We need a battery quadcopter that carries dry-powder extinguishing balls to fires a crew can't reach: roofs, scrub, stacked waste. The buyers are public fire services that buy by tender. They want stations to change a damaged propeller or arm themselves with hand tools. Plan on 200 aircraft a year. It has to carry six balls, each 150 mm across (some come a millimetre or two over) and 1.15 kg, and drop them one at a time. The stations already own the batteries: 12 cells, 44.4 V, 22 Ah, 236 x 172 x 116 mm, 6.2 kg. Battery and balls make a mission load of about 13 kg, and with all of it on board I want at least 10 minutes in the hover.

In use it must fit a clearing 2.5 m across, propeller tips included. In the truck it gets a tray 800 x 800 mm with 700 mm of height, and a gloved crew must get it ready without tools. Two people lift it down, so keep it under 17 kg without battery and balls. No ball may drop if power or signal fails, even with the nose 30 degrees down, and the crew must be able to load it with the power off. The pilot needs a view ahead and downward, at night too. Expect -10 to 50 °C, ash and showers.

Tenders are won on price, so aim for 7,000 euros to build, without battery and balls. We are a light-metal and plastics workshop. We can't lay up carbon fibre, and our tumbler takes nothing longer than 300 mm.

**Design reasoning**

**What the brief loads onto the aircraft**

Battery and balls weigh 6.2 + 6 x 1.15 = 13.1 kg. With a 15 kg aircraft, take-off is 28.1 kg, or 69 N per rotor in the hover. For gusts and climb I want about 2.6 times that, 178 N per rotor. For a rough landing I take half the hanging weight sideways.

**1. The largest propellers that the clearing allows in comfort**

- The motors stand 1,400 mm apart on the diagonal and carry 860 mm propellers, so the tips span 2,260 mm. Neighbouring discs clear each other by 130 mm.
- Ideal hover power is 69 N x 7.0 m/s x 4 = 1.9 kW. With blade, motor and controller losses I allow 3.6 kW. Four fifths of the pack, 781 Wh, then lasts 13 minutes.
- Propellers of 700 mm would need about 860/700 = 1.23 times the power and leave 10.6 minutes, with little for wind.

**2. Direct-drive motors built round a bought stator**

- Hover needs about 2.5 N m at 2,800 rpm; the motor gives 4 N m lasting. At 4,500 rpm the need rises with speed squared to 6.5 N m, against a peak of 8 N m. A gearbox would add parts and gain nothing.
- The stator (96 x 16 mm) and magnet ring are bought. We turn the base, bell and shaft.
- Lift passes through the shaft's end screw into the lower 6001 bearing and on into a solid lip. The upper bearing slides, and a wave washer below it takes out the play.

**3. Aluminium arms between two thin plates**

- Carbon tube could be bought in. Against a 40 x 1 mm 7075 tube it would save about 80 g an arm, 0.3 kg in all. The price target decides for aluminium.
- The highest bending is at the outer root clamp: 178 N x 465 mm = 83 N m. Over a section modulus of 1,165 mm³ that is 71 MPa. Tripled at the cross screw's hole it is about 213 MPa, less than half of 7075's yield. Fatigue at that hole isn't shown yet; it has to be worked out for the anodised tube and its changing thrust.
- Each root sits in two clamps 60 mm apart, between a 2 mm and a 1.5 mm plate held 50 mm apart.

**4. Arms that fold sideways, close to the body**

- Arms that fold down would swing into the landing legs, which run out beneath them. Arms that come off would need power plugs in the field.
- Each arm therefore swings 130 degrees about an upright pin, 305 mm from the centre. Folded, the rotors lie 276 and 187 mm from the two centre lines. With the blades laid along the arms, everything stays within about 675 mm square.
- A second 6 mm pin, 30 mm beside the hinge, locks the arm. It is a ball lock pin with a push button and a lanyard, for gloved hands.
- At the fold, 178 N x 395 mm = 70 N m becomes 2.3 kN between pin seats about 30 mm apart, shared by two pins.
- Disc springs press the hinge together, so a folded arm stays put.

**5. Moulded folding blades with a metal core**

- We can't laminate, and 800 blades of each hand a year justify two moulds. The blades are PA6-GF30.
- At 4,500 rpm a 0.09 kg blade with its centre of mass about 180 mm out pulls 0.09 x 0.18 x 471² = 3.6 kN. A plain nylon eye would carry that at a stressed hole for its whole life. A 7075 tang in the root takes it instead, keyed by five plugs of plastic.

**6. Two sloping lanes, not six cells**

- Six cells need six releases. One lane of six balls is 900 mm long and misses the tray. Two lanes of three are 468 mm long and need two releases.
- The lanes fall 7 degrees toward the nose, 57 mm over their length. At 15 degrees they would fall 121 mm; with the rear end at the same height, the front of the rack would touch the ground.
- The end rings are 153 mm wide and 155 mm high inside, so a 152 mm ball passes.
- With only the two front balls left, the imbalance is 2 x 1.15 x 9.81 x 0.12 = 2.7 N m. The rotors trim that with under 2 N each.
- Rack plates are phenolic laminate, routed flat; rods and bars are 7075.

**7. A rocking gate that holds without power**

- When the front of the gate lifts off the first ball, its rear roller comes down and stops the next. One stroke drops one ball.
- Three balls at 30 degrees nose-down push 33.8 N x sin 37° = 20 N. That is 1.9 N m about the gate's shaft and 70 N in the push rod.
- Shut, the servo's crank lies 12 degrees past dead centre against a stop screw, so the push holds it shut. A servo that held by torque would let go when power fails.
- In level hover the rod carries 14 N, at most 0.17 N m on the 12 mm crank. The standard servo gives 0.7 N m lasting.
- The shaft is 12 mm thick for stiffness, because the gates open as it bows. With 10 mm I estimate that a gate would hold only 32 N. At least half of the give is the shaft's bow, and 12 mm is 1.2⁴ = 2.07 times as stiff. The give falls to 0.5 + 0.5/2.07 = 0.74 of what it was, and the hold rises to 32/0.74 = 43 N.
- The gate plates' front tips end about 0.6 mm clear of a ball. With tips 3 mm longer, a full-size ball would rest on them before it touched the front roller.
- The balls go in from behind, through a door with its own lock pin, while the gates are shut.

**8. Battery between body and rack**

The deck hangs on four posts 150.5 mm long, which leaves 34.5 mm over the 116 mm pack. On its way in, the pack passes under the landing frame's bolt heads with only 2.5 mm to spare. Bent flanges stiffen the 1.5 mm deck. Three cross straps and one long strap hold the pack. The rack hangs from the same four studs, so the load path is short. Whether the posts and their M4 ends stand the sideways landing load is still to be calculated.

**9. Leads, view and weather**

- Hover draws about 75 A at 48 V and 81 A at 44.4 V, through a plug rated for 110 A. Each arm has its own fused outlet, behind a 300 A main fuse in the red pack lead.
- Hands at the battery plug are among the propellers, so a safety switch sits beside it, a push button under the lower plate. The throttle is locked whenever power comes on; one press frees it, and another locks it again before the plug is drawn.
- Arm leads run inside the tubes and cross the fold in a braided sleeve, with slack, over rounded mouths.
- A nose camera between two 8 W lamps tilts from 10 degrees up to 30 down, set by hand before take-off.
- The ASA canopy sheds rain and is open below. Speed controllers are potted and boards lacquered.

**How each family is made at 200 a year**

- Frame plates and deck: laser cut, the deck also bent. They are too long for the tumbler, so the router breaks their edges.
- Tubes, lane rods and gate shaft: sawn stock, drilled or tapped.
- Sockets, clamps, motor bases and bells: turned or milled 6061.
- Pod housings: one extruded section, sawn and milled, which gives sleeve, flange and keel at once.
- Landing frame: bent 20 mm tube, held in milled clamps so that it needs no holes.
- Canopy: vacuum formed, with 3 degrees of draft.
- Blades and lamp caps: moulded. Compass stand, antenna holder and release box: printed PA12.
- Bought: stators, magnet rings, bearings, controllers, flight electronics, servos, rod ends, lock pins, springs, straps and screws.

**Order of assembly and service**

1. Fit safety switch, brackets, camera, boards, main fuse and posts to the lower plate.
2. Lay the bonded arm roots in their clamps, close the top plate and bolt through.
3. Clamp on the landing frame; hang the deck.
4. Build each motor, pod and arm, then hinge the arm to its root.
5. Build the rack on the bench and hang it on the four studs.
6. Fit the canopy, then the balanced propellers.

A propeller comes off as one unit with four screws, reached through its cover. An arm comes off at its hinge pin, once its leads are freed at the screw terminals and the throttle plug under the controller cover.

**Check against the brief**

- Six balls, 13 kg mission load: met, 13.1 kg. Single drops: to be tested.
- 10 minutes loaded: 13 by estimate, just under 12 with a 1.9 kg parachute, to be tested, also with a pack at -10 °C and in air at 50 °C.
- 2.5 m clearing: met, 2.26 m.
- Tray: met without the parachute, about 675 x 675 mm and 600 mm high. Whether the parachute fits within the 100 mm left above the canopy is to be checked.
- Under 17 kg: to be weighed. The estimate is 15.1 kg, and the parachute must stay below the 1.9 kg left.
- Ready without tools: lock pins, straps and plug work by hand. In gloves it is to be tested, since the pins' buttons are 6 mm wide and stand out only 2 mm; if gloves miss them, the pins need larger ones.
- Loading without power: met, through the rear door with the gates held shut by their cranks.
- No drop on failure at 30 degrees: to be tested. I estimate that a gate holds 43 N against the 20 N push. A falling ball can hurt someone, so I want at least twice the push, 40 N. An estimate can't vouch for the 3 N between; a gate that tests short needs a thicker shaft. The test must also cut the power in mid-stroke, when nothing locks the crank.
- View ahead and down at night: to be tested. The tilt can't be changed in flight, so the 120 degree lens has to cover both.
- Propeller and arm changed with hand tools: met; the time is to be tested.
- -10 to 50 °C, ash and showers: to be tested. The motors are open to cooling air.
- 7,000 euros: not costed; a priced parts list, parachute included, must come before release. Stock tube, flat plates, standard servos and only two releases serve it.

Risks that stay open:

- Four rotors leave no spare if a motor fails. The aircraft would fall, so it needs a parachute that fires by itself, taken from the 1.9 kg in hand and the price target; the ground beneath must be kept clear at any height, since low down it opens too late and from higher up about 30 kg still land on whoever stands there. This need is missed: the parachute's size, an anchor for the jerk as it opens, a place clear of blades and compass, and a trigger that also stops the motors have to be worked out.
- If the main fuse fails, all four motors stop. But without it a short ahead of the outlet fuses could set the pack alight, so there is one, rated above the 280 A of full thrust. The lead between plug and fuse, about 0.2 m, is unprotected; the buyer must be asked whether the packs have their own fuse, and if not, one has to go in ahead of the plug. There is no stop button; the pilot disarms by radio and the battery plug isolates. Once the safety switch is pressed, only the radio holds the propellers still, so the pilot arms when the crew is clear.
- On its way through the main fuse the red lead leaves the black one, and the two enclose about 30 cm². At 80 A I estimate that this loop puts 5 µT on the compass, 0.18 m away, against about 20 µT of the earth's level field. The heading could be 14 degrees out in the hover, and more at full thrust. The flight controller must be calibrated to correct this with the throttle, and the compass tested up to full thrust.
- Full thrust draws about 280 A, for seconds only, and full speed needs a full pack. I still have to find how much thrust a nearly empty one leaves for gusts.
- The blades' fatigue life needs a spin test. A thrown blade can kill, so that test must also set when blades are changed.

The parachute isn't in the model below yet. It holds up release, as do the priced parts list, the strength sums still open for arm tubes and deck posts, the spin test, the compass test and a tipping test of the loaded rack.

design.py (build123d, millimetres) builds the pieces and their assembly, and ends with product, the parts list, where each made piece names the folder of its shop programs. Its other words: bodies: what moves as one, the first standing still; joins: how the copies of a body hold; joints: a tree, each at 0 in the pose drawn; stops: copies that meet at the end of a range; loops: pins that close a linkage; cables: drawn only; order: each copy with the way it comes from, and how far; show: about six seconds of the product at work; carries: the load of its use; yearly: how many are made in a year; spec: the ratings, loads, sizes and flows of such a product; drives: what moves each axis; tools: tool points with their payload; balances: it walks, flies, swims or balances. Part 1 of 4:

FILE: design.py
"""Firefighting quadcopter, 1,400 mm between motors, with a two-lane rack for six extinguishing balls."""
import math
from functools import cache

from build123d import *


# ---------------------------------------------------------------- layout
ARM_Z = 497  # the arms' axes above the floor
ARM_ANGLES = (-45, 45, 135, 225)  # front right, rear right, rear left, front left; the nose is at -y
MOTOR_R = 700
FOLD_R = 305  # hinge plane of each arm
FOLD_RANGE = 130
SPINS = (-1, 1, -1, 1)  # 1: anticlockwise from above
ROTOR_POSE = (68, -22, -8, -60)
BLADE_POSE = ((90, -90), (0, 0), (0, 0), (12, 0))
CLEAR = {3: 3.4, 4: 4.5, 5: 5.5}  # clearance holes
PITCH = {3: 0.5, 4: 0.7, 5: 0.8}
LEAD_IN, BROKEN_EDGE, COUNTERSINK = 0.5, 0.3, 6.8  # the cut edges of both frame plates and of the deck are broken by BROKEN_EDGE too, though drawn square

# ---------------------------------------------------------------- centre frame
LOWER_T, TOP_T, PLATE_GAP = 2, 1.5, 50
DECK_OF_FRAME = ARM_Z - PLATE_GAP / 2  # upper face of the lower plate
LOWER_Z, TOP_Z = DECK_OF_FRAME - LOWER_T, ARM_Z + PLATE_GAP / 2
TOP_FACE = TOP_Z + TOP_T
PLATE_STAR = (54, 190, 172, 210)  # the waist's half width and distance, then the corner beside an arm
HATCH, HATCH_CORNER = 170, 40
WAIST_CUT = (124, 168)  # cut-outs in the top plate, the front one for the camera to tilt: width, distance from the centre
TOP_WINDOW, TOP_WINDOW_X = (40, 124), 120
CLAMP_AT, CLAMP_W, CLAMP_T, CLAMP_GAP, CLAMP_BOLT = (175, 235), 62, 8, 2, 26
SPACER_AT = ((155, 0), (-155, 0), (0, 155), (0, -128))
GROMMET_AT = ((0, 118), (138, -48), (-138, -56))  # pack lead, rack lead, antenna lead
GROMMET_HOLE, GROMMET_BORE, GROMMET_D, GROMMET_LIP = 20, 15, 25, 2
PDB, PDB_CORNER, PDB_T, PDB_HOLES, PDB_LIFT = 140, 22, 2, (120, 60), 10
PDB_Z = DECK_OF_FRAME + PDB_LIFT
SOCKET_R, SOCKET_MOUTH, SOCKET_PITCH, SOCKET_H = 59, 83.5, 10.9, 5.2  # XT90 sockets of the distribution board: pins, mouth, pitch, height of the poles
THROTTLE_AT, CONTROL_SOCKET, PACK_PADS, PACK_HOLE, OUTLETS = (31, 61), (42, 0), (7, 58), 5, ((2, -60), (-62, 0))  # its other sockets
CONTROLLER, CONTROLLER_PAD = (46, 73, 17), 3
RECEIVER, RECEIVER_AT = (46, 30, 12), (-40, -102)
POWER_MODULE, POWER_MODULE_AT = (50, 34, 14), (40, -102)
CONVERTER, CONVERTER_AT = (44, 70, 22), (-112, 12)
LAMP_SWITCH, LAMP_SWITCH_AT = (34, 14, 8), (40, -129)
MAIN_FUSE, MAIN_FUSE_AT, FUSE_POLES = (24, 74, 14), (45, 125), 54  # in the red pack lead, behind its grommet
SAFETY_AT, SAFETY_D, SAFETY_L = (-40, 118), 16, 20  # push button under the lower plate, beside the pack's plug
PACK_LEAD, PACK_LEAD_PITCH, ARM_LEAD, PHASE_LEAD, HARNESS = 6.5, 7.2, 5.5, 4.5, 13  # 8, 10 and 12 AWG, and the braided sleeve at each fold
GNSS_D, GNSS_H, GNSS_Y, GNSS_Z, GNSS_KEY = 50, 14, -55, 578, (8, 3, 3)  # the compass stands as far from the pack's leads as the canopy allows
STAND_Y, STAND_SCREW, STAND_D, STAND_WALL, STAND_FOOT = -104, 22, 20, 2, 6

# ---------------------------------------------------------------- canopy and camera
CANOPY_Z, CREASE_Z, CANOPY_TOP = 468, 531, 600
CANOPY_STAR = (56, 199, 179, 219)
ROOF_HALF, CANOPY_T, CANOPY_R, CANOPY_DRAFT, WAIST_END = 78, 1.5, 5, 3, 12
NOTCH_Z, ARM_NOTCH, NOSE_NOTCH = 521.5, 49, 110
CANOPY_SIDES = (0, 90, 180)  # walls that are screwed to a bracket
BRACKET_T, BRACKET_L, BRACKET_FOOT, BRACKET_H, BRACKET_PITCH, BRACKET_SCREW_R, BRACKET_SCREW_UP = 2, 84, 22, 24, 68, 182, 15
CLINCH_HOLE = 4.2
CAMERA_AT = (0, -186, 497.5)  # the tilt axis
CAMERA_W, CAMERA_H, CAMERA_FRONT, CAMERA_BACK, CAMERA_WALL, CAMERA_SIDE, CAMERA_LID = 106, 42, -13, 10, 3, 7, 2
LAMP_X, LAMP_D, LENS_D = 32, 15, 18
FINS, FIN_PITCH, FIN_T, FIN_H = 12, 8, 2, 8
CAMERA_SCREWS, CAMERA_TAP, SUNK_FACE = (99, 32), 9, 0.8
CAMERA_TILT, TILT_PIN_R, STOP_PIN_HOLE = (-10, 30), 10, 2.98
FORK_T, FORK_Y, FORK_SCREWS = 2.5, (-165, -139), ((-36, -152), (36, -152))
NYLON_T, M3_WASHER = 0.8, (7, 3.2, 0.5)
FORK_X = CAMERA_W / 2 + NYLON_T

# ---------------------------------------------------------------- arms
TUBE_D, TUBE_WALL = 40, 1
ROOT_SQUARE, ROOT_ROUND, SOCKET_BORE, PASSAGE = 46, 60, 40.1, 18
PIN_D, PIN_HOLE, PIN_Y, KNUCKLE_R, KNUCKLE_PLAY = 6, 6.05, 15, 8, 0.2
FORK_GAP, FORK_DEPTH, TONGUE_L, RELIEF_R, MOUTH_R = 26.2, 10.5, 10.3, 3.2, 3
FRICTION_WASHER = (15, 6.2, 0.5)
TONGUE_T = FORK_GAP - 2 * FRICTION_WASHER[2]
ROOT_L, ROOT_SEAT, ROOT_SCREW_X = 46, 16, -34
ARM_SEAT, TAPER_FROM, ARM_SOCKET_L, ARM_SOCKET_END, ARM_SCREW_X = 18, 20, 98, 42, 28
HINGE_SHOULDER, HINGE_THREAD, HINGE_NECK, HINGE_HEAD, HINGE_SEAT = 40, 9.5, (3.9, 2.4), (10, 4.5), 15.5  # ISO 7379; its shoulder seats in the upper ear
DISC, DISC_CONE, DISC_SET, DISC_PAIRS = (12.5, 6.2, 0.7), 0.3, 0.2, 3  # DIN 2093 A; each pair is flattened by DISC_SET, and they press the tongue with 1.2 kN
DISC_PITCH = 2 * DISC[2] + DISC_CONE - DISC_SET
HINGE_SLEEVE, SLEEVE_FLANGE, DISC_ROOM = 9, 1, (13, 4.5)
LOCK_GRIP, LOCK_TIP, LOCK_BALL, LOCK_OUT, LOCK_HEAD, LOCK_BUTTON, LOCK_ROOM = 40, 7, 2.2, 0.5, (14, 7), (6, 2), (9, 6.5)  # ball lock pin, and the room in which its balls stand out
SOCKET_SCREW_HOLE = 3.2
ROOT_TUBE_FROM = 162
ROOT_TUBE_L = FOLD_R - ROOT_SEAT - ROOT_TUBE_FROM
TUBE_PAST_MOTOR = 22
ARM_TUBE_L = MOTOR_R + TUBE_PAST_MOTOR - FOLD_R - ARM_SEAT

# ---------------------------------------------------------------- motor pods: x along the arm from the rotor's axis, z from the tube's axis
POD_FROM, POD_TO, POD_D, POD_SLIT = -166, 38, 46, 1.5
FLANGE_W, FLANGE_Z, FLANGE_T = 64, 24, 4
FLUTE, FLUTE_FROM, FLUTE_ARC = 1.5, 26, 30  # four flutes lighten the bore
KEEL_W, KEEL_Z, KEEL_X, KEEL_SLOPE, KEEL_SCREWS, KEEL_SCREW_Z = 14, -37, (-50, 22), (4, -12), (-38, -18, 2), -27
RIB_W, RIB_FLAT, RIB_FLATS = 6, 21.3, (-48, -28, -8, 12)
WIRE_X, WIRE_HOLE, WIRE_BUSH = -150, 18.1, (18, 15, 8)
COVER_X, COVER_W, COVER_H, COVER_HUMP, COVER_HUMP_TO, COVER_WALL, COVER_EDGE, COVER_EAR = (-165, -53), 54, 20, 24, -126, 2, 3, 5
COVER_NOTCH, SCALLOP_R = (23, 13), 4.5
HUMP_ROOM, HUMP_ROOM_X = (30, 32), -142
COVER_SCREWS = [(x, y) for x in (COVER_X[0] + 4.5, COVER_X[1] - 4.5) for y in (-22.5, 22.5)]
ESC, ESC_X = (70, 38, 7), -101
SUPPLY_TERMINALS, PHASE_TERMINALS, TERMINAL = (-6, 11), (8, 12), (9, 3)  # M4 screw terminals for ring lugs: place along the controller, pitch; diameter, height
SEAL_D, SEAL_W, SEAL_BORE = 50, 8, 38.6  # it is stretched over the tube
CAP_D, CAP_L, CAP_SPIGOT, CAP_BORE, CAP_FLUTES, CAP_SCREW = 42, 22, 10, 35, 16, 4.5
CAP_RAY = (1.8, 0.6, 7)  # the flutes run on over the dome: radius, depth, inner end
LAMP_BOARD_D, BOARD_T = 36, 1.6

# ---------------------------------------------------------------- motors: z from the pod's flange
MOTOR_D, BASE_H, BASE_WALL, BASE_FLOOR, BASE_PAD, BASE_PAD_D = 104, 19, 1.5, 2.5, 6, 76
MOTOR_SCREWS, SPIGOT_D, SPIGOT_H = (36, 54), 34, 1.4
BASE_SEAM = (10, 1, 0.3)  # a groove round the base: height, width, depth
TOWER_D, TOWER_H, STATOR_SEAT, TOWER_LIP = 41, 37.5, 36, 24
VENTS, VENT_D, VENT_R = 10, 8, 44
PHASE_Z, PHASE_PITCH, PHASE_BUSH, PHASE_HOLE = 9, 8, (6, 5, 3), 6.1
LEAD_BUSH, LEAD_HOLE = (5, 4, 3), 5.1
BEARING, BEARING_RING = (12, 28, 8), 17.1  # 6001-2RS
BEARING_Z, BEARING_SEAT, SLIDING_SEAT = (6, 28), 27.98, 28.02  # the lower bearing is pressed in and takes the lift; the upper one slides
PRELOAD_WASHER, PRELOAD_H, PRELOAD_SHIM = (27.6, 23, 0.3), 1.4, (28, 20, 0.5)  # it presses with 40 N at this height
CIRCLIP_T, CIRCLIP_GROOVE, CIRCLIP_SLOT, CIRCLIP_LUG, CIRCLIP_B, CIRCLIP_HOLE, CIRCLIP_GAP = 1.2, 29.4, 1.3, 4.8, 2.9, 2, 5.4  # DIN 472 28 x 1.2
STATOR_D, STATOR_Z, STATOR_H, STATOR_RING, SLOTS, POLES = 96, 21, 16, (66, 72), 36, 42
YOKE_Z, YOKE_H, YOKE_BORE, MAGNET_BORE = 19.5, 20.5, 101, 97
BELL_Z, BELL_ROOF, BELL_TOP, BELL_BOSS, BELL_BOSS_D, BELL_SPIGOT, BELL_RECESS = 40, 42.5, 44.5, 48, 34, 2.5, 95
FAN_SLOTS, FAN_SLOT_W = 18, 8
SHAFT_HEAD, SHAFT_HEAD_H, SHAFT_END, SPACER_D, SPACER_PILOT = 16, 3, 6.8, 15, (23.5, 1.5)
SHAFT_WASHER = (15, 5.3, 2)  # DIN 7349

# ---------------------------------------------------------------- propellers
PROP_D, PIVOT_R, HUB_W, HUB_MIDDLE, HUB_CIRCLE = 860, 27, 28, 34, 26
HUB_T, ROOT_T, ROOT_D, WASHER_T, WASHER_D, BUSH_D, BUSH_PILOT = 8, 8, 28, 1, 24, 10, 1.5
HUB_TOP_T, HUB_BOSS, HUB_BOSS_H, PIVOT_HOLE, PIVOT_SINK = 3, 25, 3, 5.2, 11.4
HUB_ACCESS, MANDREL_HOLE = 7, 8  # the hub screws pass the cover, and a balancing mandrel its middle
HUB_Z = FLANGE_Z + BELL_BOSS
BLADE_PLAY, HUB_RING, HUB_GROOVE = 0.2, (14, 2), (16.4, 2.5, 1.4)  # an O-ring under each blade gives it friction; its groove: middle diameter, width, depth
ROOT_TOP = ROOT_T / 2 + WASHER_T
HUB_GAP = 2 * ROOT_TOP + BLADE_PLAY
BLADE_Z = HUB_Z + HUB_T + HUB_GAP - ROOT_TOP
BLADE_FOLD, SHOULDER_X, SHOULDER_T, SHOULDER_W, SHANK_L = 100, 16.5, 4.5, 25.6, 25
NECK_RISE, NECK_END = 1.5, 105  # the neck rises by the angle to which lift and spin would bend it, which relieves it
# A 7075 tang is moulded into each root. It takes the blade's pull, 3.6 kN at 4,500 rpm, through the eye and five plugs of plastic
TANG_T, TANG_EYE, TANG_BOSS, TANG_L, TANG_W, TANG_HOLE = 3, 22, 16, 44, 18, 5
TANG_HOLES = [(13, 0), *[(x, y) for x in (26, 35) for y in (-4.5, 4.5)]]
# Blade stations: distance from the pivot, leading edge, trailing edge, pitch angle, thickness.
BLADE = ((21, 13, -13, 0, 6.6), (32, 14, -15, 0, 6.2), (TANG_L, 16, -19, 3, 5.6), (66, 21, -31, 13, 4.7), (85, 24.5, -39, 18, 4.5), (105, 27, -44, 19, 4.5), (135, 27, -45, 17, 4.4), (170, 25, -41, 13, 4.2),
         (210, 23, -37, 10.5, 3.9), (250, 21, -33, 9, 3.6), (290, 18.5, -29, 8, 3.2), (330, 16, -25, 7, 2.8), (355, 14.5, -22.5, 6.5, 2.5), (380, 11, -19, 6, 2.2), (PROP_D / 2 - PIVOT_R, 2, -13, 6, 1.6))
TAIL_T, TAIL_LAND = 1, 0.8  # the least thickness just ahead of the trailing edge, and the flat in which it ends, so that the mould fills it
# Shares of the thickness at shares of the chord, and how much of it lies over the chord: the root is full and even, the wing cambered.
CHORD_SHARES, ROOT_FORM, WING_FORM = (0.04, 0.15, 0.33, 0.6, 0.85, 0.97), ((0.55, 0.9, 1, 1, 0.75, 0.4), 0.5), ((0.55, 0.9, 1, 0.8, 0.45, 0.24), 0.75)

# ---------------------------------------------------------------- landing frame and deck
SKID_D, SKID_WALL, SKID_BEND = 20, 1.5, 55
HOOP_X, HOOP_Y, HOOP_Z, SADDLE_X = 156, 175, 456, 100
TRACK, KNEE_Y, KNEE_Z, ARCH_Z, ARCH_SLOPE = 520, 280, 235, 70, 25
JOINER_D, JOINER_WALL, JOINER_L = 16.8, 1.4, 236
SADDLE_W, SADDLE_T, SADDLE_BOLT = 36, 8, 14  # two halves clamp the tube, which has no hole
DECK, DECK_T, DECK_Z, POST_AT, POST_D, STUD_L, STUD_IN, SLEEVE_L = (392, 174), 1.5, 318, (340, 140), 10, 50, 10, 20
POST_L = LOWER_Z - DECK_Z - DECK_T
DECK_FLANGE, FLANGE_END, DECK_CORNER = (356, 14), (40, 6), 8  # length and depth of the flanges; length and rise of their tapered ends
STRAP_W, STRAP_T, STRAP_X, LONG_STRAP_X, STRAP_SLOT = 25, 1.2, (-58, 0, 58), 122, (7, 30)  # for a pack of 236 x 172 x 116
STRAP_CUT = 5  # each cross strap's cut-out reaches so far into the deck and down the flange
ANTENNA_D, ANTENNA_Z, ANTENNA_L, ANTENNA_OFF = 22, 70, 115, 28
HOLDER_Z, HOLDER_L, TIE_Z, TIE_W = 102, 74, (10, 62), 4.8
PLUG_AT, PLUG_LEAN, PLUG, PLUG_PITCH, BOOT = (9, 118, 382), 25, (26, 13, 28), 13, (21, 10, 18)
CONNECTOR = (12, 72)
CONNECTOR_AT = (POST_AT[0] / 2, (POST_D + CONNECTOR[0] - POST_AT[1]) / 2, 352)  # tied behind the front right post

# ---------------------------------------------------------------- ball rack: u runs down the lane from the first ball, w stands square to it
BALL_D, BALL_Y, BALL_Z, LANE_X, SLOPE = 150, -120, 156, 78, 7
RING_BORE, RING_D, RING_T, FRONT_U, REAR_U = 153, 167, 3, 80, -382
HEADROOM = 2  # the upper half of each lane stands so much higher, for a ball that is over size
ROD_D, ROD_R, ROD_BOSS = 6, 80, 12
RING_WEB, WEB_WINDOW = -71, (36, -65, -45)  # the web between the rings: its lower edge; its window's width, foot and tip
BAR, BAR_U, FLOOR_W, FLOOR_T, FLOOR_SCREW_X = 8, (FRONT_U - 4, -10, -225, REAR_U + 4), 40, 3, 66
BAR_W = -BALL_D / 2 - FLOOR_T - BAR / 2
SIDE_X, SIDE_T, STRUT = 155, 3, 14
NUT_H, RACK_T, LARGE_WASHER = 5, 3, (12, 4.3, 1)
RACK_TOP_Z = DECK_Z - NUT_H - RACK_T
RACK_TOP_Y, BLOCK, BLOCK_Y, BLOCK_PITCH = 80, (10, 28, 10), 52, 16
STOP_BAND, DOOR_T = (-8, 22), 4  # the band across the rear rings, lower and upper edge, is a door through which the balls are loaded
DOOR_X, DOOR_LUG, DOOR_PIN_W, DOOR_GRIP, DOOR_RANGE = 163, 9, 10, 10, 89.4
DOOR_BUSH, DOOR_WASHER, DOOR_KEEPER = (8, 4.3, 7), (16, 8.2, 2.5), (16, 4.3, 1.2)
DOOR_W = STOP_BAND[0] - DOOR_BUSH[0] / 2
RUNG, RUNG_SLOT = 44, (76, 16)
BRACE_T, BRACE_W, BRACE_BAND, BRACE_EAR_X, BRACE_ARCH, BRACE_HOLE = 2, 288, (-9, 42), 100, 156, 6.3  # the band's edges count from the upper rods
GATE_W, GATE_SHAFT, GATE_T, GATE_GAP, ROLLER_D, GATE_HUB, COLLAR = 95, 12, 2, 36, 6, 17, (20, 8)  # the shaft is sized for stiffness: as it bows, the shut gates open
CATCH = (BALL_D + ROLLER_D) / 2 * math.sqrt(0.5)
ROLLERS = ((CATCH, CATCH), (44, 72), (25, 86), (-36, 96), (-62, 83))  # the first holds the ball, the last parts it from the next
PARTING_D = 10  # the last one wears a sleeve that turns, so it can't wedge on the next ball
LINK = (-10, 123)
SERVO_Y, SERVO_Z, SERVO_X, CRANK, SERVO_RANGE = -10, 294, LANE_X + 19.6, 12, 105
EYE_D, EYE_REACH, PUSH_ROD_L, STOP_SCREW_L = 12, 21, 80, 12  # the crank's rod end rests on the stop screw, past dead centre
SERVO_CASE, SERVO_EARS, SERVO_HOLES, SERVO_AXIS = (40.4, 20, 36.7), 54.5, (49.5, 10), 10.1  # standard-size hobby servo
MOUNT, MOUNT_SCREW, MOUNT_GAP = (60, 26, 6), 25, (20.5, 11, 3.2)  # the gap's half width, its depth from the case's middle, its corners
BOX, BOX_Y, BOX_WALL, BOX_SCREW_Y, RELEASE_BOARD, RELEASE_HOLES = (56, 84, 34), 36, 2, 37, (48, 62), (40, 54)
RELEASE_INLET, RELEASE_COMMAND, RELEASE_SERVOS = (19, -5.5), (19.5, 6), ((5.5, 19.6), (11.5, 19.6))  # sockets of the release board
SERVO_PLUG_H = 16.5


# ================================================================ helpers
def sin(degrees):
    return math.sin(math.radians(degrees))


def cos(degrees):
    return math.cos(math.radians(degrees))


def tan(degrees):
    return math.tan(math.radians(degrees))


def grid(width, depth):
    return [(sx * width / 2, sy * depth / 2) for sx in (-1, 1) for sy in (-1, 1)]


def turn(point, degrees):
    return (point[0] * cos(degrees) - point[1] * sin(degrees), point[0] * sin(degrees) + point[1] * cos(degrees))


def facing(origin, way):
    """A place whose z points along way: for a screw, toward its head."""
    return Location(Plane(origin=origin, z_dir=way))


UP, DOWN, BOTTOM = (0, 0, 1), (0, 0, -1), (Align.CENTER, Align.CENTER, Align.MIN)


def outline(corners, radius=0):
    """A face through corners (x, y) or (x, y, radius)."""
    with BuildSketch() as face:
        with BuildLine():
            Polyline(*[c[:2] for c in corners], close=True)
        make_face()
        for c in corners:
            if r := c[2] if len(c) > 2 else radius:
                fillet(face.vertices().sort_by_distance((c[0], c[1], 0))[0], r)
    flat = face.sketch.faces()[0]
    return flat if flat.normal_at().Z > 0 else -flat


def half_section(points, plane=Plane.XZ):
    """A turned piece's half section through (radius, height)."""
    return plane * outline(points)


def inset(corners, by):
    """The corners of a convex window whose sides lie further in."""
    with BuildSketch() as window:
        add(outline(corners))
        offset(amount=-by, kind=Kind.INTERSECTION)
    return [(v.X, v.Y) for v in (e @ 0 for e in window.wires()[0].order_edges())]


def inside_corners(face):
    """The corners of a face's outline that a round cutter can't make."""
    edges = face.outer_wire().order_edges()
    bends = [(a @ 1, (a % 1).cross(b % 0).Z) for a, b in zip(edges, edges[1:] + edges[:1])]
    return [face.vertices().sort_by_distance(at)[0] for at, bend in bends if bend * face.normal_at().Z < -0.01]


def star(waist_half, waist, beside, corner):
    """The body's plan: a blunt star, hollow between the arms."""
    return [turn(p, a) for a in (0, 90, 180, 270) for p in ((corner, -beside), (waist, -waist_half), (waist, waist_half), (corner, beside))]


def ring(outer, bore, height):
    with BuildPart() as part:
        with BuildSketch():
            Circle(outer / 2)
            Circle(bore / 2, mode=Mode.SUBTRACT)
        extrude(amount=height)
    return part.part


def belted(first, second, pitch):
    """The face within a belt round two radii that stand side by side along x."""
    nx = (first - second) / pitch
    near, far = ([(x + r * nx, s * r * math.sqrt(1 - nx ** 2)) for s in (-1, 1)] for x, r in ((0, first), (pitch, second)))
    return Face(Wire([Edge.make_three_point_arc(near[1], (-first, 0), near[0]), Edge.make_line(near[0], far[0]), Edge.make_three_point_arc(far[0], (pitch + second, 0), far[1]), Edge.make_line(far[1], near[1])]))


def tube_section(outer, bore, length, edge=BROKEN_EDGE):
    o, b = outer / 2, bore / 2
    return [(b, 0), (o - edge, 0), (o, edge), (o, length - edge), (o - edge, length), (b, length)]


def lane(u, w):
    """(y, z) of a point of the lanes."""
    return (BALL_Y - u * cos(SLOPE) - w * sin(SLOPE), BALL_Z - u * sin(SLOPE) + w * cos(SLOPE))


def plate(face, thickness):
    with BuildPart() as part:
        extrude(face, amount=thickness)
    return part.part


# ================================================================ centre frame
CLAMP_BOLTS = [turn((r, s * CLAMP_BOLT), a) for a in ARM_ANGLES for r in CLAMP_AT for s in (-1, 1)]
CROSS_SCREWS = [turn((CLAMP_AT[1], 0), a) for a in ARM_ANGLES]
BRACKET_FEET = [turn((BRACKET_SCREW_R, s * BRACKET_PITCH / 2), a) for a in CANOPY_SIDES for s in (-1, 1)]
SADDLES = grid(2 * SADDLE_X, 2 * HOOP_Y)
SKID_BOLTS = [(x, y + s * SADDLE_BOLT) for x, y in SADDLES for s in (-1, 1)]
STAND_SCREWS = [(s * STAND_SCREW, STAND_Y) for s in (-1, 1)]


def make_lower_plate():
    with BuildPart() as part:
        extrude(outline(star(*PLATE_STAR), 12), amount=LOWER_T)
        with Locations(*CLAMP_BOLTS, *CROSS_SCREWS, *SKID_BOLTS, *grid(*POST_AT)):
            Hole(CLEAR[4] / 2)
        with Locations(*SPACER_AT, *BRACKET_FEET, *FORK_SCREWS, *grid(*PDB_HOLES)):
            Hole(CLEAR[3] / 2)
        with Locations(*GROMMET_AT):
            Hole(GROMMET_HOLE / 2)
        with Locations(SAFETY_AT):
            Hole(SAFETY_D / 2)
    return part.part


def make_top_plate():
    with BuildPart() as part:
        with BuildSketch():
            add(outline(star(*PLATE_STAR), 12))
            with PolarLocations(WAIST_CUT[1] + 30, 4):
                RectangleRounded(60, WAIST_CUT[0], 6, mode=Mode.SUBTRACT)
            with PolarLocations(TOP_WINDOW_X, 2):
                RectangleRounded(*TOP_WINDOW, 12, mode=Mode.SUBTRACT)
            h, c = HATCH / 2, HATCH / 2 - HATCH_CORNER
            add(outline([turn(p, a) for a in (0, 90, 180, 270) for p in ((h, -c), (h, c))], 12), mode=Mode.SUBTRACT)  # reaches the plugs
        extrude(amount=TOP_T)
        with Locations(*CLAMP_BOLTS):
            Hole(CLEAR[4] / 2)
        with Locations(*SPACER_AT, *STAND_SCREWS):
            Hole(CLEAR[3] / 2)
    return part.part


def clamp_half(width, thickness, tube, stand_off, bolt):
    """Half of a tube clamp: x across the tube, y from the plate toward the tube's axis."""
    with BuildPart() as part:
        with BuildSketch():
            Rectangle(width, stand_off - CLAMP_GAP / 2, align=(Align.CENTER, Align.MIN))
            with Locations((0, stand_off)):
                Circle(tube / 2, mode=Mode.SUBTRACT)
        extrude(amount=thickness / 2, both=True)
        with Locations(Plane.XZ):
            with Locations((-bolt, 0), (bolt, 0)):
                Hole(CLEAR[4] / 2)
    return part.part


def make_root_clamp():
    half = clamp_half(CLAMP_W, CLAMP_T, TUBE_D, PLATE_GAP / 2, CLAMP_BOLT)
    with BuildPart() as part:
        add(half)
        with Locations(Plane.XZ):
            Hole(2)  # M4, for the screw that keeps the tube from twisting
    return part.part


PDB_EDGE = [turn((PDB / 2, s * (PDB / 2 - PDB_CORNER)), a) for a in (0, 90, 180, 270) for s in (-1, 1)]


def make_distribution_board():
    with BuildPart() as part:
        extrude(outline(PDB_EDGE), amount=PDB_T)
        with GridLocations(*PDB_HOLES, 2, 2):
            Hole(1.6)
        with Locations(*[(s * PACK_PADS[0], PACK_PADS[1]) for s in (-1, 1)]):
            Hole(PACK_HOLE / 2)
    return part.part


def make_gnss_stand():
    """It leans in over the hatch; its origin is the middle of its foot, and the lead runs down inside."""
    lean, seat, wall = GNSS_Y - STAND_Y, GNSS_Z - TOP_FACE, STAND_WALL
    with BuildPart() as part:
        with BuildSketch():
            SlotCenterToCenter(2 * STAND_SCREW, 12)
            SlotCenterToCenter(8, STAND_D + 2 * wall, rotation=90)
        extrude(amount=STAND_FOOT)
        with Locations((0, lean, seat - wall)):
            Cylinder(GNSS_D / 2 + wall, 2 * wall, align=BOTTOM)
        with Locations((0, lean, seat)):
            Cylinder(GNSS_D / 2 + 0.3, wall, align=BOTTOM, mode=Mode.SUBTRACT)
        with Locations((0, lean + GNSS_D / 2 + wall / 2, seat)):
            Box(GNSS_KEY[0] - 0.5, GNSS_KEY[1] + wall / 2 - 0.3, wall, align=(Align.CENTER, Align.MAX, Align.MIN))  # the key that sets the compass's heading
        for d, start, end, mode in ((STAND_D, STAND_FOOT, seat - wall, Mode.ADD), (STAND_D - 2 * wall, 0, seat, Mode.SUBTRACT)):
            with BuildSketch(Plane.XY.offset(start)):
                with Locations((0, lean * (start - STAND_FOOT) / seat)):
                    Circle(d / 2)
            extrude(amount=(end - start) * math.hypot(lean, seat) / seat, dir=(0, lean, seat), mode=mode)
        with Locations((0, STAND_D / 2, 0)):
            Box(6, STAND_D, STAND_FOOT - 1, align=BOTTOM, mode=Mode.SUBTRACT)  # the lead leaves here
        with Locations((-STAND_SCREW, 0), (STAND_SCREW, 0)):
            Hole(2)  # heat-set inserts
    return part.part


# ================================================================ canopy
@cache
def canopy_core():
    """The faceted form that lies one edge radius under the canopy's skin, before its sides are hollowed; z = 0 is the rim."""
    crease, top, below = CREASE_Z - CANOPY_Z - CANOPY_R / 2, CANOPY_TOP - CANOPY_Z - CANOPY_R, 12
    beside, corner = CANOPY_STAR[2:]
    with BuildSketch() as rim:
        add(outline([turn(p, a) for a in (0, 90, 180, 270) for p in ((corner, -beside), (corner, beside))]))
        offset(amount=below * tan(CANOPY_DRAFT) - CANOPY_R / cos(CANOPY_DRAFT), kind=Kind.INTERSECTION)
    with BuildSketch() as eaves:
        add(rim.sketch)
        offset(amount=-(below + crease) * tan(CANOPY_DRAFT), kind=Kind.INTERSECTION)
    x, y, _ = max(tuple(v) for v in eaves.vertices())
    with BuildPart() as core:
        extrude(Pos(0, 0, -below) * rim.sketch, amount=top + below, taper=CANOPY_DRAFT)
        for a in (0, 90, 180, 270):
            side = (top - crease, 0, x - ROOF_HALF)
            split(bisect_by=Plane(origin=(*turn((x, 0), a), crease), z_dir=(*turn(side, a), side[2])), keep=Keep.BOTTOM)
            over_arm = (top - crease, top - crease, x + abs(y) - 2 * ROOF_HALF)
            split(bisect_by=Plane(origin=(*turn((x, abs(y)), a), crease), z_dir=(*turn(over_arm, a), over_arm[2])), keep=Keep.BOTTOM)
    return core.part


@cache
def canopy_body(under_skin):
    """All that lies so far or further under the canopy's skin."""
    half, waist, beside, corner = CANOPY_STAR
    flare, inward = (corner - waist) / (beside - WAIST_END - half), under_skin / cos(CANOPY_DRAFT)
    far = (waist + 150 * flare - inward * math.hypot(1, flare), half + 150)
    knee = half + inward * (math.hypot(1, flare) - 1) / flare
    hollow = outline([(waist - inward, -knee), (far[0], -far[1]), (far[0] + 20, -far[1]), (far[0] + 20, far[1]), far, (waist - inward, knee)])
    full = offset(canopy_core(), CANOPY_R - under_skin, kind=Kind.ARC)
    with BuildPart() as body:
        add(full)
        for a in (0, 90, 180, 270):
            extrude(Rot(0, 0, a) * Pos(20 * tan(CANOPY_DRAFT), 0, -20) * hollow, amount=110 / cos(CANOPY_DRAFT), dir=(*turn((-sin(CANOPY_DRAFT), 0), a), cos(CANOPY_DRAFT)), mode=Mode.SUBTRACT)
    return body.part


WALL_FOOT = CANOPY_STAR[1] - CANOPY_T / cos(CANOPY_DRAFT) - (DECK_OF_FRAME - CANOPY_Z) * tan(CANOPY_DRAFT)  # inside of a side wall, level with the lower plate
WALL_OUT = (cos(CANOPY_DRAFT), 0, sin(CANOPY_DRAFT))


def on_wall(y, out):
    """A canopy screw's axis, so far outside the inner face of the +x wall; z = 0 is the lower plate's upper face."""
    return facing((WALL_FOOT - BRACKET_SCREW_UP * tan(CANOPY_DRAFT) + out * WALL_OUT[0], y, BRACKET_SCREW_UP + out * WALL_OUT[2]), WALL_OUT)


def make_canopy():
    """A rain cover with no seal: air and water leave it below."""
    skin, room = canopy_body(0), canopy_body(CANOPY_T)
    with BuildPart() as part:
        add(skin)
        add(room, mode=Mode.SUBTRACT)
        split(bisect_by=Plane.XY)
        with PolarLocations(FOLD_R - 30, 4, 45):
            Box(50, ARM_NOTCH, 2 * (NOTCH_Z - CANOPY_Z), mode=Mode.SUBTRACT)
        with Locations((0, -CANOPY_STAR[1])):
            Box(NOSE_NOTCH, 30, 2 * (NOTCH_Z - CANOPY_Z), mode=Mode.SUBTRACT)
        with Locations(*[Rot(0, 0, a) * Pos(0, 0, DECK_OF_FRAME - CANOPY_Z) * on_wall(s * BRACKET_PITCH / 2, 0) for a in CANOPY_SIDES for s in (-1, 1)]):
            Cylinder(CLEAR[4] / 2, 10, mode=Mode.SUBTRACT)  # wide, since the plastic grows in the sun
    return part.part


def make_canopy_bracket():
    """Its origin is the corner between the lower plate and the canopy's wall."""
    t, lean = BRACKET_T, tan(CANOPY_DRAFT)
    tip = (-BRACKET_H * sin(CANOPY_DRAFT), BRACKET_H * cos(CANOPY_DRAFT))
    section = outline([(-BRACKET_FOOT, 0), (0, 0, 2 * t), tip, (tip[0] - t * WALL_OUT[0], tip[1] - t * WALL_OUT[2]), (-t / cos(CANOPY_DRAFT) - t * lean, t, t), (-BRACKET_FOOT, t)])
    with BuildPart() as part:
        extrude(Plane.XZ * section, amount=BRACKET_L / 2, both=True)
        for y in (-BRACKET_PITCH / 2, BRACKET_PITCH / 2):
            with Locations((BRACKET_SCREW_R - WALL_FOOT, y, 0), Pos(-WALL_FOOT, 0, 0) * on_wall(y, 0)):
                Cylinder(CLINCH_HOLE / 2, 3 * t, mode=Mode.SUBTRACT)
    return part.part


# ================================================================ camera
def make_camera_housing():
    """Its origin is on the tilt axis; the lens looks along -y."""
    with BuildPart() as part:
        with BuildSketch(Plane.XZ.offset(-CAMERA_BACK)):
            RectangleRounded(CAMERA_W, CAMERA_H, 3)
        extrude(amount=CAMERA_BACK - CAMERA_FRONT)
        with BuildSketch(Plane.XZ.offset(-CAMERA_BACK)):
            RectangleRounded(CAMERA_W - 2 * CAMERA_SIDE, CAMERA_H - 2 * CAMERA_WALL, 6)
        extrude(amount=CAMERA_BACK - CAMERA_FRONT - CAMERA_WALL, mode=Mode.SUBTRACT)
        with BuildSketch(Plane.XZ.offset(-CAMERA_FRONT)):
            RectangleRounded(CAMERA_W - 8, CAMERA_H - 8, 8)  # sunk face
        extrude(amount=-SUNK_FACE, mode=Mode.SUBTRACT)
        with Locations(Plane.XZ):
            Hole(LENS_D / 2 + 0.1)
            with Locations((-LAMP_X, 0), (LAMP_X, 0)):
                Hole(LAMP_D / 2 + 0.1)
        with Locations(*[facing((x, CAMERA_BACK, z), (0, 1, 0)) for x, z in grid(*CAMERA_SCREWS)]):
            Hole(1.5, CAMERA_TAP)  # M3
        with Locations(*[facing((s * CAMERA_W / 2, 0, 0), (s, 0, 0)) for s in (-1, 1)]):
            Hole(1.5, CAMERA_SIDE + 1)  # M3, tilt pivots
        with Locations(facing((CAMERA_W / 2, 0, -TILT_PIN_R), (1, 0, 0))):
            Hole(STOP_PIN_HOLE / 2, CAMERA_SIDE + 1)
    return part.part


def make_camera_back():
    """The lamps' heat sink."""
    with BuildPart() as part:
        with BuildSketch():
            RectangleRounded(CAMERA_W, CAMERA_H, 3)
        extrude(amount=CAMERA_LID)
        with GridLocations(FIN_PITCH, 0, FINS, 1):
            Box(FIN_T, CAMERA_H, CAMERA_LID + FIN_H, align=BOTTOM)
        with GridLocations(*CAMERA_SCREWS, 2, 2):
            Hole(CLEAR[3] / 2)
        with GridLocations(LAMP_X, 0, 3, 1):
            Hole(LEAD_HOLE / 2)
    return part.part


def fork_ear():
    """One ear of the camera's fork in (y, z) about the tilt axis, from the end of its bend up."""
    front, rear = (y - CAMERA_AT[1] for y in FORK_Y)
    foot = DECK_OF_FRAME + 2 * FORK_T - CAMERA_AT[2]
    with BuildSketch() as ear:
        add(outline([(front, foot), (rear, foot), (rear, foot + 8, 3), (4, 8, 6), (-7, 8, 6), (-7, -16, 4), (front, -16, 2)]))
        Circle(2.15, mode=Mode.SUBTRACT)
        with BuildLine(mode=Mode.PRIVATE) as swing:
            CenterArc((0, 0), TILT_PIN_R, CAMERA_TILT[0] - 90 + 1, CAMERA_TILT[1] - CAMERA_TILT[0] - 2)
        SlotArc(swing.edges()[0], 3.4, mode=Mode.SUBTRACT)
    return ear.sketch


def make_camera_fork():
    """Its origin is on the tilt axis."""
    floor, t, x = DECK_OF_FRAME - CAMERA_AT[2], FORK_T, FORK_X
    channel = outline([(-x - t, floor + 2 * t), (-x - t, floor, 2 * t - 0.01), (x + t, floor, 2 * t - 0.01), (x + t, floor + 2 * t), (x, floor + 2 * t), (x, floor + t, t - 0.01), (-x, floor + t, t - 0.01), (-x, floor + 2 * t)])
    with BuildPart() as part:
        extrude(Plane.XZ.offset(CAMERA_AT[1] - FORK_Y[1]) * channel, amount=FORK_Y[1] - FORK_Y[0])
        for at in (x, -x - t):
            extrude(Plane.YZ.offset(at) * fork_ear(), amount=t)
        with Locations(*[(sx, sy - CAMERA_AT[1], floor) for sx, sy in FORK_SCREWS]):
            Cylinder(CLINCH_HOLE / 2, 3 * t, mode=Mode.SUBTRACT)
    return part.part


def make_camera_module():
    """Its z runs from the housing's back plate toward the front."""
    with BuildPart() as part:
        Box(24, 24, 9, align=BOTTOM)
        Cylinder(LENS_D / 2, CAMERA_BACK - CAMERA_FRONT, align=BOTTOM)
        with Locations((0, 0, CAMERA_BACK - CAMERA_FRONT)):
            CounterSinkHole(4, 7, 2, 140)
    return part.part


def make_head_lamp():
    depth = CAMERA_BACK - CAMERA_FRONT
    with BuildPart() as part:
        Cylinder(11, depth - CAMERA_WALL, align=BOTTOM)
        Cylinder(LAMP_D / 2, depth, align=BOTTOM)
        fillet(part.edges().sort_by(Axis.Z)[-1], 0.7)
    return part.part


# ================================================================ folding arms
ALONG_X = Plane(origin=(0, 0, 0), x_dir=(0, 1, 0), z_dir=(0, 0, -1))  # (radius, x) half sections
ROOT_SOCKET_OUT = [(ROOT_ROUND / 2, -ROOT_L), (ROOT_ROUND / 2, KNUCKLE_R)]
ROOT_SOCKET_IN = [(PASSAGE / 2, KNUCKLE_R), (PASSAGE / 2, -ROOT_SEAT + 1), (PASSAGE / 2 + 1, -ROOT_SEAT), (SOCKET_BORE / 2, -ROOT_SEAT), (SOCKET_BORE / 2, -ROOT_L + LEAD_IN), (SOCKET_BORE / 2 + LEAD_IN, -ROOT_L)]
ARM_SOCKET_OUT = [(ROOT_ROUND / 2, -TONGUE_L), (ROOT_ROUND / 2, TAPER_FROM), (ARM_SOCKET_END / 2, ARM_SOCKET_L)]
ARM_SOCKET_IN = [(SOCKET_BORE / 2 + 0.3, ARM_SOCKET_L), (SOCKET_BORE / 2, ARM_SOCKET_L - 1), (SOCKET_BORE / 2, ARM_SEAT), (PASSAGE / 2 + 1, ARM_SEAT), (PASSAGE / 2, ARM_SEAT - 1), (PASSAGE / 2, -TONGUE_L, MOUTH_R)]
SHOULDER_R = KNUCKLE_R + KNUCKLE_PLAY
SHOULDER_CUT = [(-20, -30), (SHOULDER_R, -30), (SHOULDER_R, PIN_Y - SHOULDER_R * tan(FOLD_RANGE / 2 - 45)), (SHOULDER_R * tan(FOLD_RANGE / 2) + (30 - PIN_Y - SHOULDER_R) * tan(FOLD_RANGE - 90), 30), (-20, 30)]  # over and under the tongue
DISC_FOOT = HINGE_SEAT - HINGE_SHOULDER
SLEEVE_FOOT = DISC_FOOT + DISC_PAIRS * DISC_PITCH
HINGE_SLEEVE_SECTION = [(PIN_HOLE / 2, -TONGUE_T / 2), (HINGE_SLEEVE / 2 - 0.32, -TONGUE_T / 2), (HINGE_SLEEVE / 2 - 0.02, -TONGUE_T / 2 - 0.3), (HINGE_SLEEVE / 2 - 0.02, SLEEVE_FOOT + SLEEVE_FLANGE),
                        (DISC[0] / 2, SLEEVE_FOOT + SLEEVE_FLANGE), (DISC[0] / 2, SLEEVE_FOOT), (PIN_HOLE / 2, SLEEVE_FOOT)]


def root_plan():
    h = ROOT_SQUARE / 2
    return outline([(-ROOT_L, -h), (KNUCKLE_R, -h, KNUCKLE_R), (KNUCKLE_R, h, KNUCKLE_R), (-ROOT_L, h)])


@cache
def hinge_notch():
    """The notch behind the hinge lets the arm swing until its flank lies on the root socket's side."""
    h, r = ROOT_SQUARE / 2, KNUCKLE_R
    about_pin = lambda p: (turn(p, -FOLD_RANGE)[0], turn(p, -FOLD_RANGE)[1] + PIN_Y)
    back = -math.sqrt((r + RELIEF_R) ** 2 - (r - RELIEF_R) ** 2)
    waist, flank = about_pin((back * r / (r + RELIEF_R), (r - RELIEF_R) * r / (r + RELIEF_R))), about_pin((back, r))
    with BuildLine(mode=Mode.PRIVATE) as notch:
        RadiusArc((-TONGUE_L, PIN_Y), (r - TONGUE_L, h), r)
        Line((r - TONGUE_L, h), (0, h))
        RadiusArc((0, h), waist, r)
        RadiusArc(waist, flank, -RELIEF_R)
        Line(flank, (r * tan(FOLD_RANGE / 2), h))
    return notch.wire()


def arm_plan():
    h, lip = ROOT_SQUARE / 2, tuple(hinge_notch().vertices().sort_by(Axis.X)[-1])[:2]
    rest = Polyline(lip, (ARM_SOCKET_L, h), (ARM_SOCKET_L, -h), (-TONGUE_L, -h), (-TONGUE_L, PIN_Y))
    return Face(Wire([*hinge_notch().edges(), *rest.edges()]))


def make_root_socket():
    """Its origin is the middle of the hinge plane; x runs out along the arm."""
    h = ROOT_SQUARE / 2
    with BuildPart() as part:
        revolve(half_section(ROOT_SOCKET_OUT + ROOT_SOCKET_IN, ALONG_X), Axis.X)
        extrude(root_plan(), amount=h, both=True, mode=Mode.INTERSECT)
        with Locations((-FORK_DEPTH, 0, 0)):
            Box(30, ROOT_ROUND, FORK_GAP, align=(Align.MIN, Align.CENTER, Align.CENTER), mode=Mode.SUBTRACT)
        fillet(part.edges().filter_by(GeomType.CIRCLE).sort_by_distance((-FORK_DEPTH, 0, 0))[0], MOUTH_R)  # the leads bend over it
        with Locations(facing((0, PIN_Y, -h), DOWN)):
            CounterBoreHole(2.5, PIN_HOLE / 2, h + HINGE_SEAT)  # the hinge pin's seat, then M5
            CounterBoreHole(HINGE_SLEEVE / 2, DISC_ROOM[0] / 2, DISC_ROOM[1], h)
        with Locations((0, -PIN_Y, h)):
            CounterBoreHole(PIN_HOLE / 2, LOCK_ROOM[0] / 2, LOCK_ROOM[1])
        with Locations(facing((0, -PIN_Y, -h), DOWN)):
            CounterSinkHole(PIN_HOLE / 2, PIN_HOLE / 2 + LEAD_IN, 5, 90)
        with Locations(facing((ROOT_SCREW_X, -h, 0), (0, -1, 0))):
            Hole(1.5, 6)  # M3
    return part.part


def make_arm_socket():
    h, plan = ROOT_SQUARE / 2, arm_plan()
    with BuildPart() as part:
        revolve(half_section(ARM_SOCKET_OUT + ARM_SOCKET_IN, ALONG_X), Axis.X)
        extrude(plan, amount=h, both=True, mode=Mode.INTERSECT)
        for s in (-1, 1):
            extrude(Pos(0, 0, s * TONGUE_T / 2) * outline(SHOULDER_CUT), amount=s * h, mode=Mode.SUBTRACT)
        with Locations((0, -PIN_Y), (0, PIN_Y)):
            Hole(PIN_HOLE / 2)
        with Locations(facing((ARM_SCREW_X, 0, -h), DOWN)):
            Hole(1.5, 6)  # M3
    return part.part


def make_hinge_sleeve():
    """It slides in the lower ear, and through it the disc springs press the tongue against the upper one."""
    return sleeve(HINGE_SLEEVE_SECTION)


def tube_with_holes(length, holes, outer=TUBE_D, wall=TUBE_WALL, edge=0):
    """A tube along x from 0; holes in one wall: (x, the way that it faces, diameter)."""
    with BuildPart() as part:
        with BuildSketch(Plane.YZ):
            Circle(outer / 2)
            Circle(outer / 2 - wall, mode=Mode.SUBTRACT)
        extrude(amount=length)
        if edge:
            chamfer(part.faces().sort_by(Axis.X)[-1].outer_wire().edges(), edge)
        for x, out, d in holes:
            with Locations(facing((x, out[1] * outer / 2, out[2] * outer / 2), out)):
                Hole(d / 2, outer / 2)
    return part.part


ROOT_TUBE_HOLES = [(CLAMP_AT[1] - ROOT_TUBE_FROM, DOWN, 4.2), (FOLD_R + ROOT_SCREW_X - ROOT_TUBE_FROM, (0, -1, 0), SOCKET_SCREW_HOLE)]
ARM_TUBE_HOLES = [(ARM_SCREW_X - ARM_SEAT, DOWN, SOCKET_SCREW_HOLE), (MOTOR_R + WIRE_X - FOLD_R - ARM_SEAT, UP, WIRE_BUSH[0] + 0.5)]


def make_root_tube():
    return tube_with_holes(ROOT_TUBE_L, ROOT_TUBE_HOLES)


def make_arm_tube():
    return tube_with_holes(ARM_TUBE_L, ARM_TUBE_HOLES, edge=LEAD_IN)


# ================================================================ motor pods
def pod_section():
    """The extruded section in (y, z): a sleeve with a flange on top and a keel below."""
    with BuildSketch() as section:
        Circle(POD_D / 2)
        with Locations((0, FLANGE_Z - FLANGE_T / 2)):
            RectangleRounded(FLANGE_W, FLANGE_T, 0.8)
        with Locations((0, KEEL_Z / 2)):
            RectangleRounded(KEEL_W, -KEEL_Z, 1.5)
        fillet([v for v in section.vertices() if abs(math.hypot(v.X, v.Y) - POD_D / 2) < 0.01 and v.Y > 1], 2)
        Circle(TUBE_D / 2, mode=Mode.SUBTRACT)
        for start in (FLUTE_FROM, 180 - FLUTE_FROM - FLUTE_ARC, 180 + FLUTE_FROM, -FLUTE_FROM - FLUTE_ARC):
            SlotArc(Edge.make_circle(TUBE_D / 2, start_angle=start, end_angle=start + FLUTE_ARC), 2 * FLUTE, mode=Mode.SUBTRACT)
    return section.sketch


def keel_edges():
    """Where the keel is milled off, at each end."""
    top, slope = -POD_D / 2, lambda x, run: (x + 1.5 * run, 0, top + 1.5 * (KEEL_Z - top))
    return [Wire(FilletPolyline((end, 0, top), (x, 0, top), slope(x, run), radius=6.5).edges()) for end, x, run in zip((POD_FROM - 8, POD_TO + 8), KEEL_X, KEEL_SLOPE)]


def flange_edges():
    """Where the flange is milled back to the controller cover's width."""
    y = COVER_W / 2
    return [Wire(FilletPolyline((POD_FROM - 8, s * y, FLANGE_Z), (COVER_X[1], s * y, FLANGE_Z), (COVER_X[1] + 12, s * (y + 12), FLANGE_Z), radius=8).edges()) for s in (-1, 1)]


def beyond(edge):
    """The face that lies outside such an edge."""
    a, b = edge @ 0, edge @ 1
    return Face(Wire([*edge.edges(), Edge.make_line(b, (a.X, b.Y, b.Z)), Edge.make_line((a.X, b.Y, b.Z), a)]))


def make_pod_housing():
    keel, flange = keel_edges(), flange_edges()
    with BuildPart() as part:
        extrude(Plane.YZ.offset(POD_FROM) * pod_section(), amount=POD_TO - POD_FROM)
        Box(-2 * POD_FROM, POD_SLIT, -KEEL_Z, align=(Align.CENTER, Align.CENTER, Align.MAX), mode=Mode.SUBTRACT)
        for edge in keel:
            extrude(beyond(edge), amount=KEEL_W, both=True, mode=Mode.SUBTRACT)
        for edge in flange:
            extrude(beyond(edge), amount=FLANGE_T, dir=DOWN, mode=Mode.SUBTRACT)
        with Locations(*[(x, s * (RIB_FLAT + 2), 0) for x in RIB_FLATS for s in (-1, 1)]):
            Box(RIB_FLATS[1] - RIB_FLATS[0] - RIB_W, 4, 20, mode=Mode.SUBTRACT)  # flats that leave a rib at each clamp screw
        with Locations((0, 0, FLANGE_Z)):
            Hole(SPIGOT_D / 2 + 0.05, SPIGOT_H + 0.2)
            with GridLocations(*MOTOR_SCREWS, 2, 2):
                Hole(CLEAR[4] / 2, FLANGE_T)
            with Locations(*COVER_SCREWS):
                Hole(1.5, FLANGE_T)  # M3
            with Locations((WIRE_X, 0)):
                Hole(WIRE_HOLE / 2, FLANGE_Z)
        with Locations(*[facing((x, -KEEL_W / 2, KEEL_SCREW_Z), (0, -1, 0)) for x in KEEL_SCREWS]):
            CounterBoreHole(2, CLEAR[4] / 2, KEEL_W / 2)  # M4 in the far lip
        with Locations(Plane.XZ):
            with Locations((POD_TO - CAP_SCREW, 0)):
                Hole(1.5)  # M3, for the lamp cap
    return part.part


def cover_base():
    return outline([(x, s * COVER_W / 2) for x, s in zip(COVER_X + COVER_X[::-1], (-1, -1, 1, 1))], 3)


def cover_plan():
    """The controller cover above its ears, with a scallop at each screw."""
    with BuildSketch() as plan:
        add(cover_base())
        for x, y in COVER_SCREWS:
            with Locations((x + math.copysign(5.5, x - sum(COVER_X) / 2), y + math.copysign(5.5, y))):
                RectangleRounded(10 + 2 * SCALLOP_R, 10 + 2 * SCALLOP_R, SCALLOP_R, mode=Mode.SUBTRACT)
    return plan.sketch

def cover_room():
    x0, x1, y, ear = COVER_X[0] + COVER_WALL + 1, COVER_X[1] - COVER_WALL, COVER_W / 2 - COVER_WALL - 1, 7.5
    return outline([(x0, ear - y, 3.5), (x0 + ear, ear - y, 2), (x0 + ear, -y, 3.5), (x1 - ear - 1, -y, 3.5), (x1 - ear - 1, ear - y, 2), (x1, ear - y, 3.5),
                    (x1, y - ear, 3.5), (x1 - ear - 1, y - ear, 2), (x1 - ear - 1, y, 3.5), (x0 + ear, y, 3.5), (x0 + ear, y - ear, 2), (x0, y - ear, 3.5)])


def hump_room():
    return outline([(HUMP_ROOM_X + sx * HUMP_ROOM[0] / 2, sy * HUMP_ROOM[1] / 2) for sx, sy in ((-1, -1), (1, -1), (1, 1), (-1, 1))], 8)


def make_controller_cover():
    """z = 0 lies on the pod's flange."""
    e, rise = COVER_EDGE, COVER_HUMP - COVER_H
    with BuildPart() as part:
        extrude(cover_base(), amount=COVER_EAR)
        extrude(Pos(0, 0, COVER_EAR) * cover_plan(), amount=COVER_HUMP - COVER_EAR)
        side = [(COVER_X[0], 0), (COVER_X[1], 0), (COVER_X[1], COVER_H), (COVER_HUMP_TO + rise, COVER_H), (COVER_HUMP_TO, COVER_HUMP), (COVER_X[0] + 2 * e, COVER_HUMP), (COVER_X[0], COVER_HUMP - 2 * e)]
        extrude(Plane.XZ * outline(side), amount=COVER_W, both=True, mode=Mode.INTERSECT)
        y = COVER_W / 2
        across = [(-y, 0), (y, 0), (y, COVER_H - e), (y - e - rise, COVER_HUMP), (e + rise - y, COVER_HUMP), (-y, COVER_H - e)]
        extrude(Plane.YZ * outline(across), amount=-POD_FROM, both=True, mode=Mode.INTERSECT)
        extrude(cover_room(), amount=COVER_H - COVER_WALL, mode=Mode.SUBTRACT)
        extrude(hump_room(), amount=COVER_HUMP - COVER_WALL, mode=Mode.SUBTRACT)
        with Locations((COVER_X[1], 0, 0)):
            Box(8, COVER_NOTCH[0], 2 * COVER_NOTCH[1], mode=Mode.SUBTRACT)  # the phase leads leave here
        with Locations(*COVER_SCREWS):
            Hole(CLEAR[3] / 2)
    return part.part


def make_speed_controller():
    with BuildPart() as part:
        Box(*ESC, align=BOTTOM)
        with Locations(*[Pos(12 - ESC[0] / 2, y, ESC[2] + 1.5) * Rot(0, 90, 0) for y in (-13, 13)]):
            Cylinder(5, 22)  # capacitors
        for (x, pitch), count in ((SUPPLY_TERMINALS, 2), (PHASE_TERMINALS, 3)):
            with Locations((x, 0, ESC[2])):
                with GridLocations(0, pitch, 1, count):
                    Cylinder(TERMINAL[0] / 2, TERMINAL[1], align=BOTTOM)
                    Cylinder(3.5, TERMINAL[1] + 2.5, align=BOTTOM)  # the screw's head
    return part.part


SEAL_SECTION = [(SEAL_BORE / 2, 0), (POD_D / 2, 0), (SEAL_D / 2, 3), (SEAL_D / 2, SEAL_W), (SEAL_BORE / 2, SEAL_W)]


def make_pod_seal():
    with BuildPart() as part:
        revolve(half_section(SEAL_SECTION), Axis.Z)
    return part.part


CAP_LEDGE = BOARD_T - CAP_SPIGOT
CAP_SKIN = [(TUBE_D / 2 - 0.25, -CAP_SPIGOT), (TUBE_D / 2 - 0.1, 0), (CAP_D / 2 + 0.5, 0), (CAP_D / 2 - 0.2, CAP_L, 7), (0, CAP_L)]
CAP_ROOM = [(0, CAP_L - 3), (CAP_BORE / 2 - 0.5, CAP_L - 3, 4), (CAP_BORE / 2, CAP_LEDGE), (LAMP_BOARD_D / 2 + 0.15, CAP_LEDGE), (LAMP_BOARD_D / 2 + 0.2, -CAP_SPIGOT)]


def lamp_cap_moulding():
    """z = 0 bears on the pod's end."""
    with BuildPart() as part:
        revolve(half_section(CAP_SKIN + CAP_ROOM), Axis.Z)
        with PolarLocations(CAP_D / 2 + 2, CAP_FLUTES, 180 / CAP_FLUTES):
            with Locations(Pos(0, 0, 2) * Rot(0, -2.5, 0)):
                Cylinder(3, CAP_L, align=BOTTOM, mode=Mode.SUBTRACT)
        radius, deep, inner = CAP_RAY
        with PolarLocations(inner, CAP_FLUTES, 180 / CAP_FLUTES):
            with Locations(Pos(0, 0, CAP_L + radius) * Rot(0, 90 + math.degrees(deep / (CAP_D / 2 - 7 - inner)), 0)):
                Cylinder(radius, CAP_D / 2, align=BOTTOM, mode=Mode.SUBTRACT)
    return part.part


def make_lamp_cap():
    moulding = lamp_cap_moulding()
    with BuildPart() as part:
        add(moulding)
        with Locations(Plane.XZ):
            with Locations((0, -CAP_SCREW)):
                Hole(1.6)
    return part.part


def make_lamp_board():
    with BuildPart() as part:
        Cylinder(LAMP_BOARD_D / 2, BOARD_T, align=BOTTOM)
    return part.part


# ================================================================ motors
CIRCLIP_Z = BEARING_Z[0] - CIRCLIP_SLOT
LIP_FOOT, SEAT_TOP = (z + BEARING[2] for z in BEARING_Z)
LIP_TOP = BEARING_Z[1] - PRELOAD_H - PRELOAD_SHIM[2]
BASE_UNDER = [(SPIGOT_D / 2 - 0.4, -SPIGOT_H), (SPIGOT_D / 2, 0.4 - SPIGOT_H), (SPIGOT_D / 2, 0), (MOTOR_D / 2 - 2, 0), (MOTOR_D / 2, 2), (MOTOR_D / 2, BASE_H)]
BASE_TOWER = [(TOWER_D / 2, BASE_H), (TOWER_D / 2, STATOR_Z), (STATOR_SEAT / 2 - 0.02, STATOR_Z), (STATOR_SEAT / 2 - 0.02, TOWER_H - LEAD_IN), (STATOR_SEAT / 2 - 0.52, TOWER_H)]
BASE_BORE = [(SLIDING_SEAT / 2 + LEAD_IN, TOWER_H), (SLIDING_SEAT / 2, TOWER_H - LEAD_IN), (SLIDING_SEAT / 2, LIP_TOP), (TOWER_LIP / 2, LIP_TOP),
             (TOWER_LIP / 2, LIP_FOOT), (BEARING_SEAT / 2, LIP_FOOT), (BEARING_SEAT / 2, LEAD_IN - SPIGOT_H), (BEARING_SEAT / 2 + LEAD_IN, -SPIGOT_H)]
PHASE_HOLES = [(-MOTOR_D / 2, k * PHASE_PITCH, PHASE_Z) for k in (-1, 0, 1)]
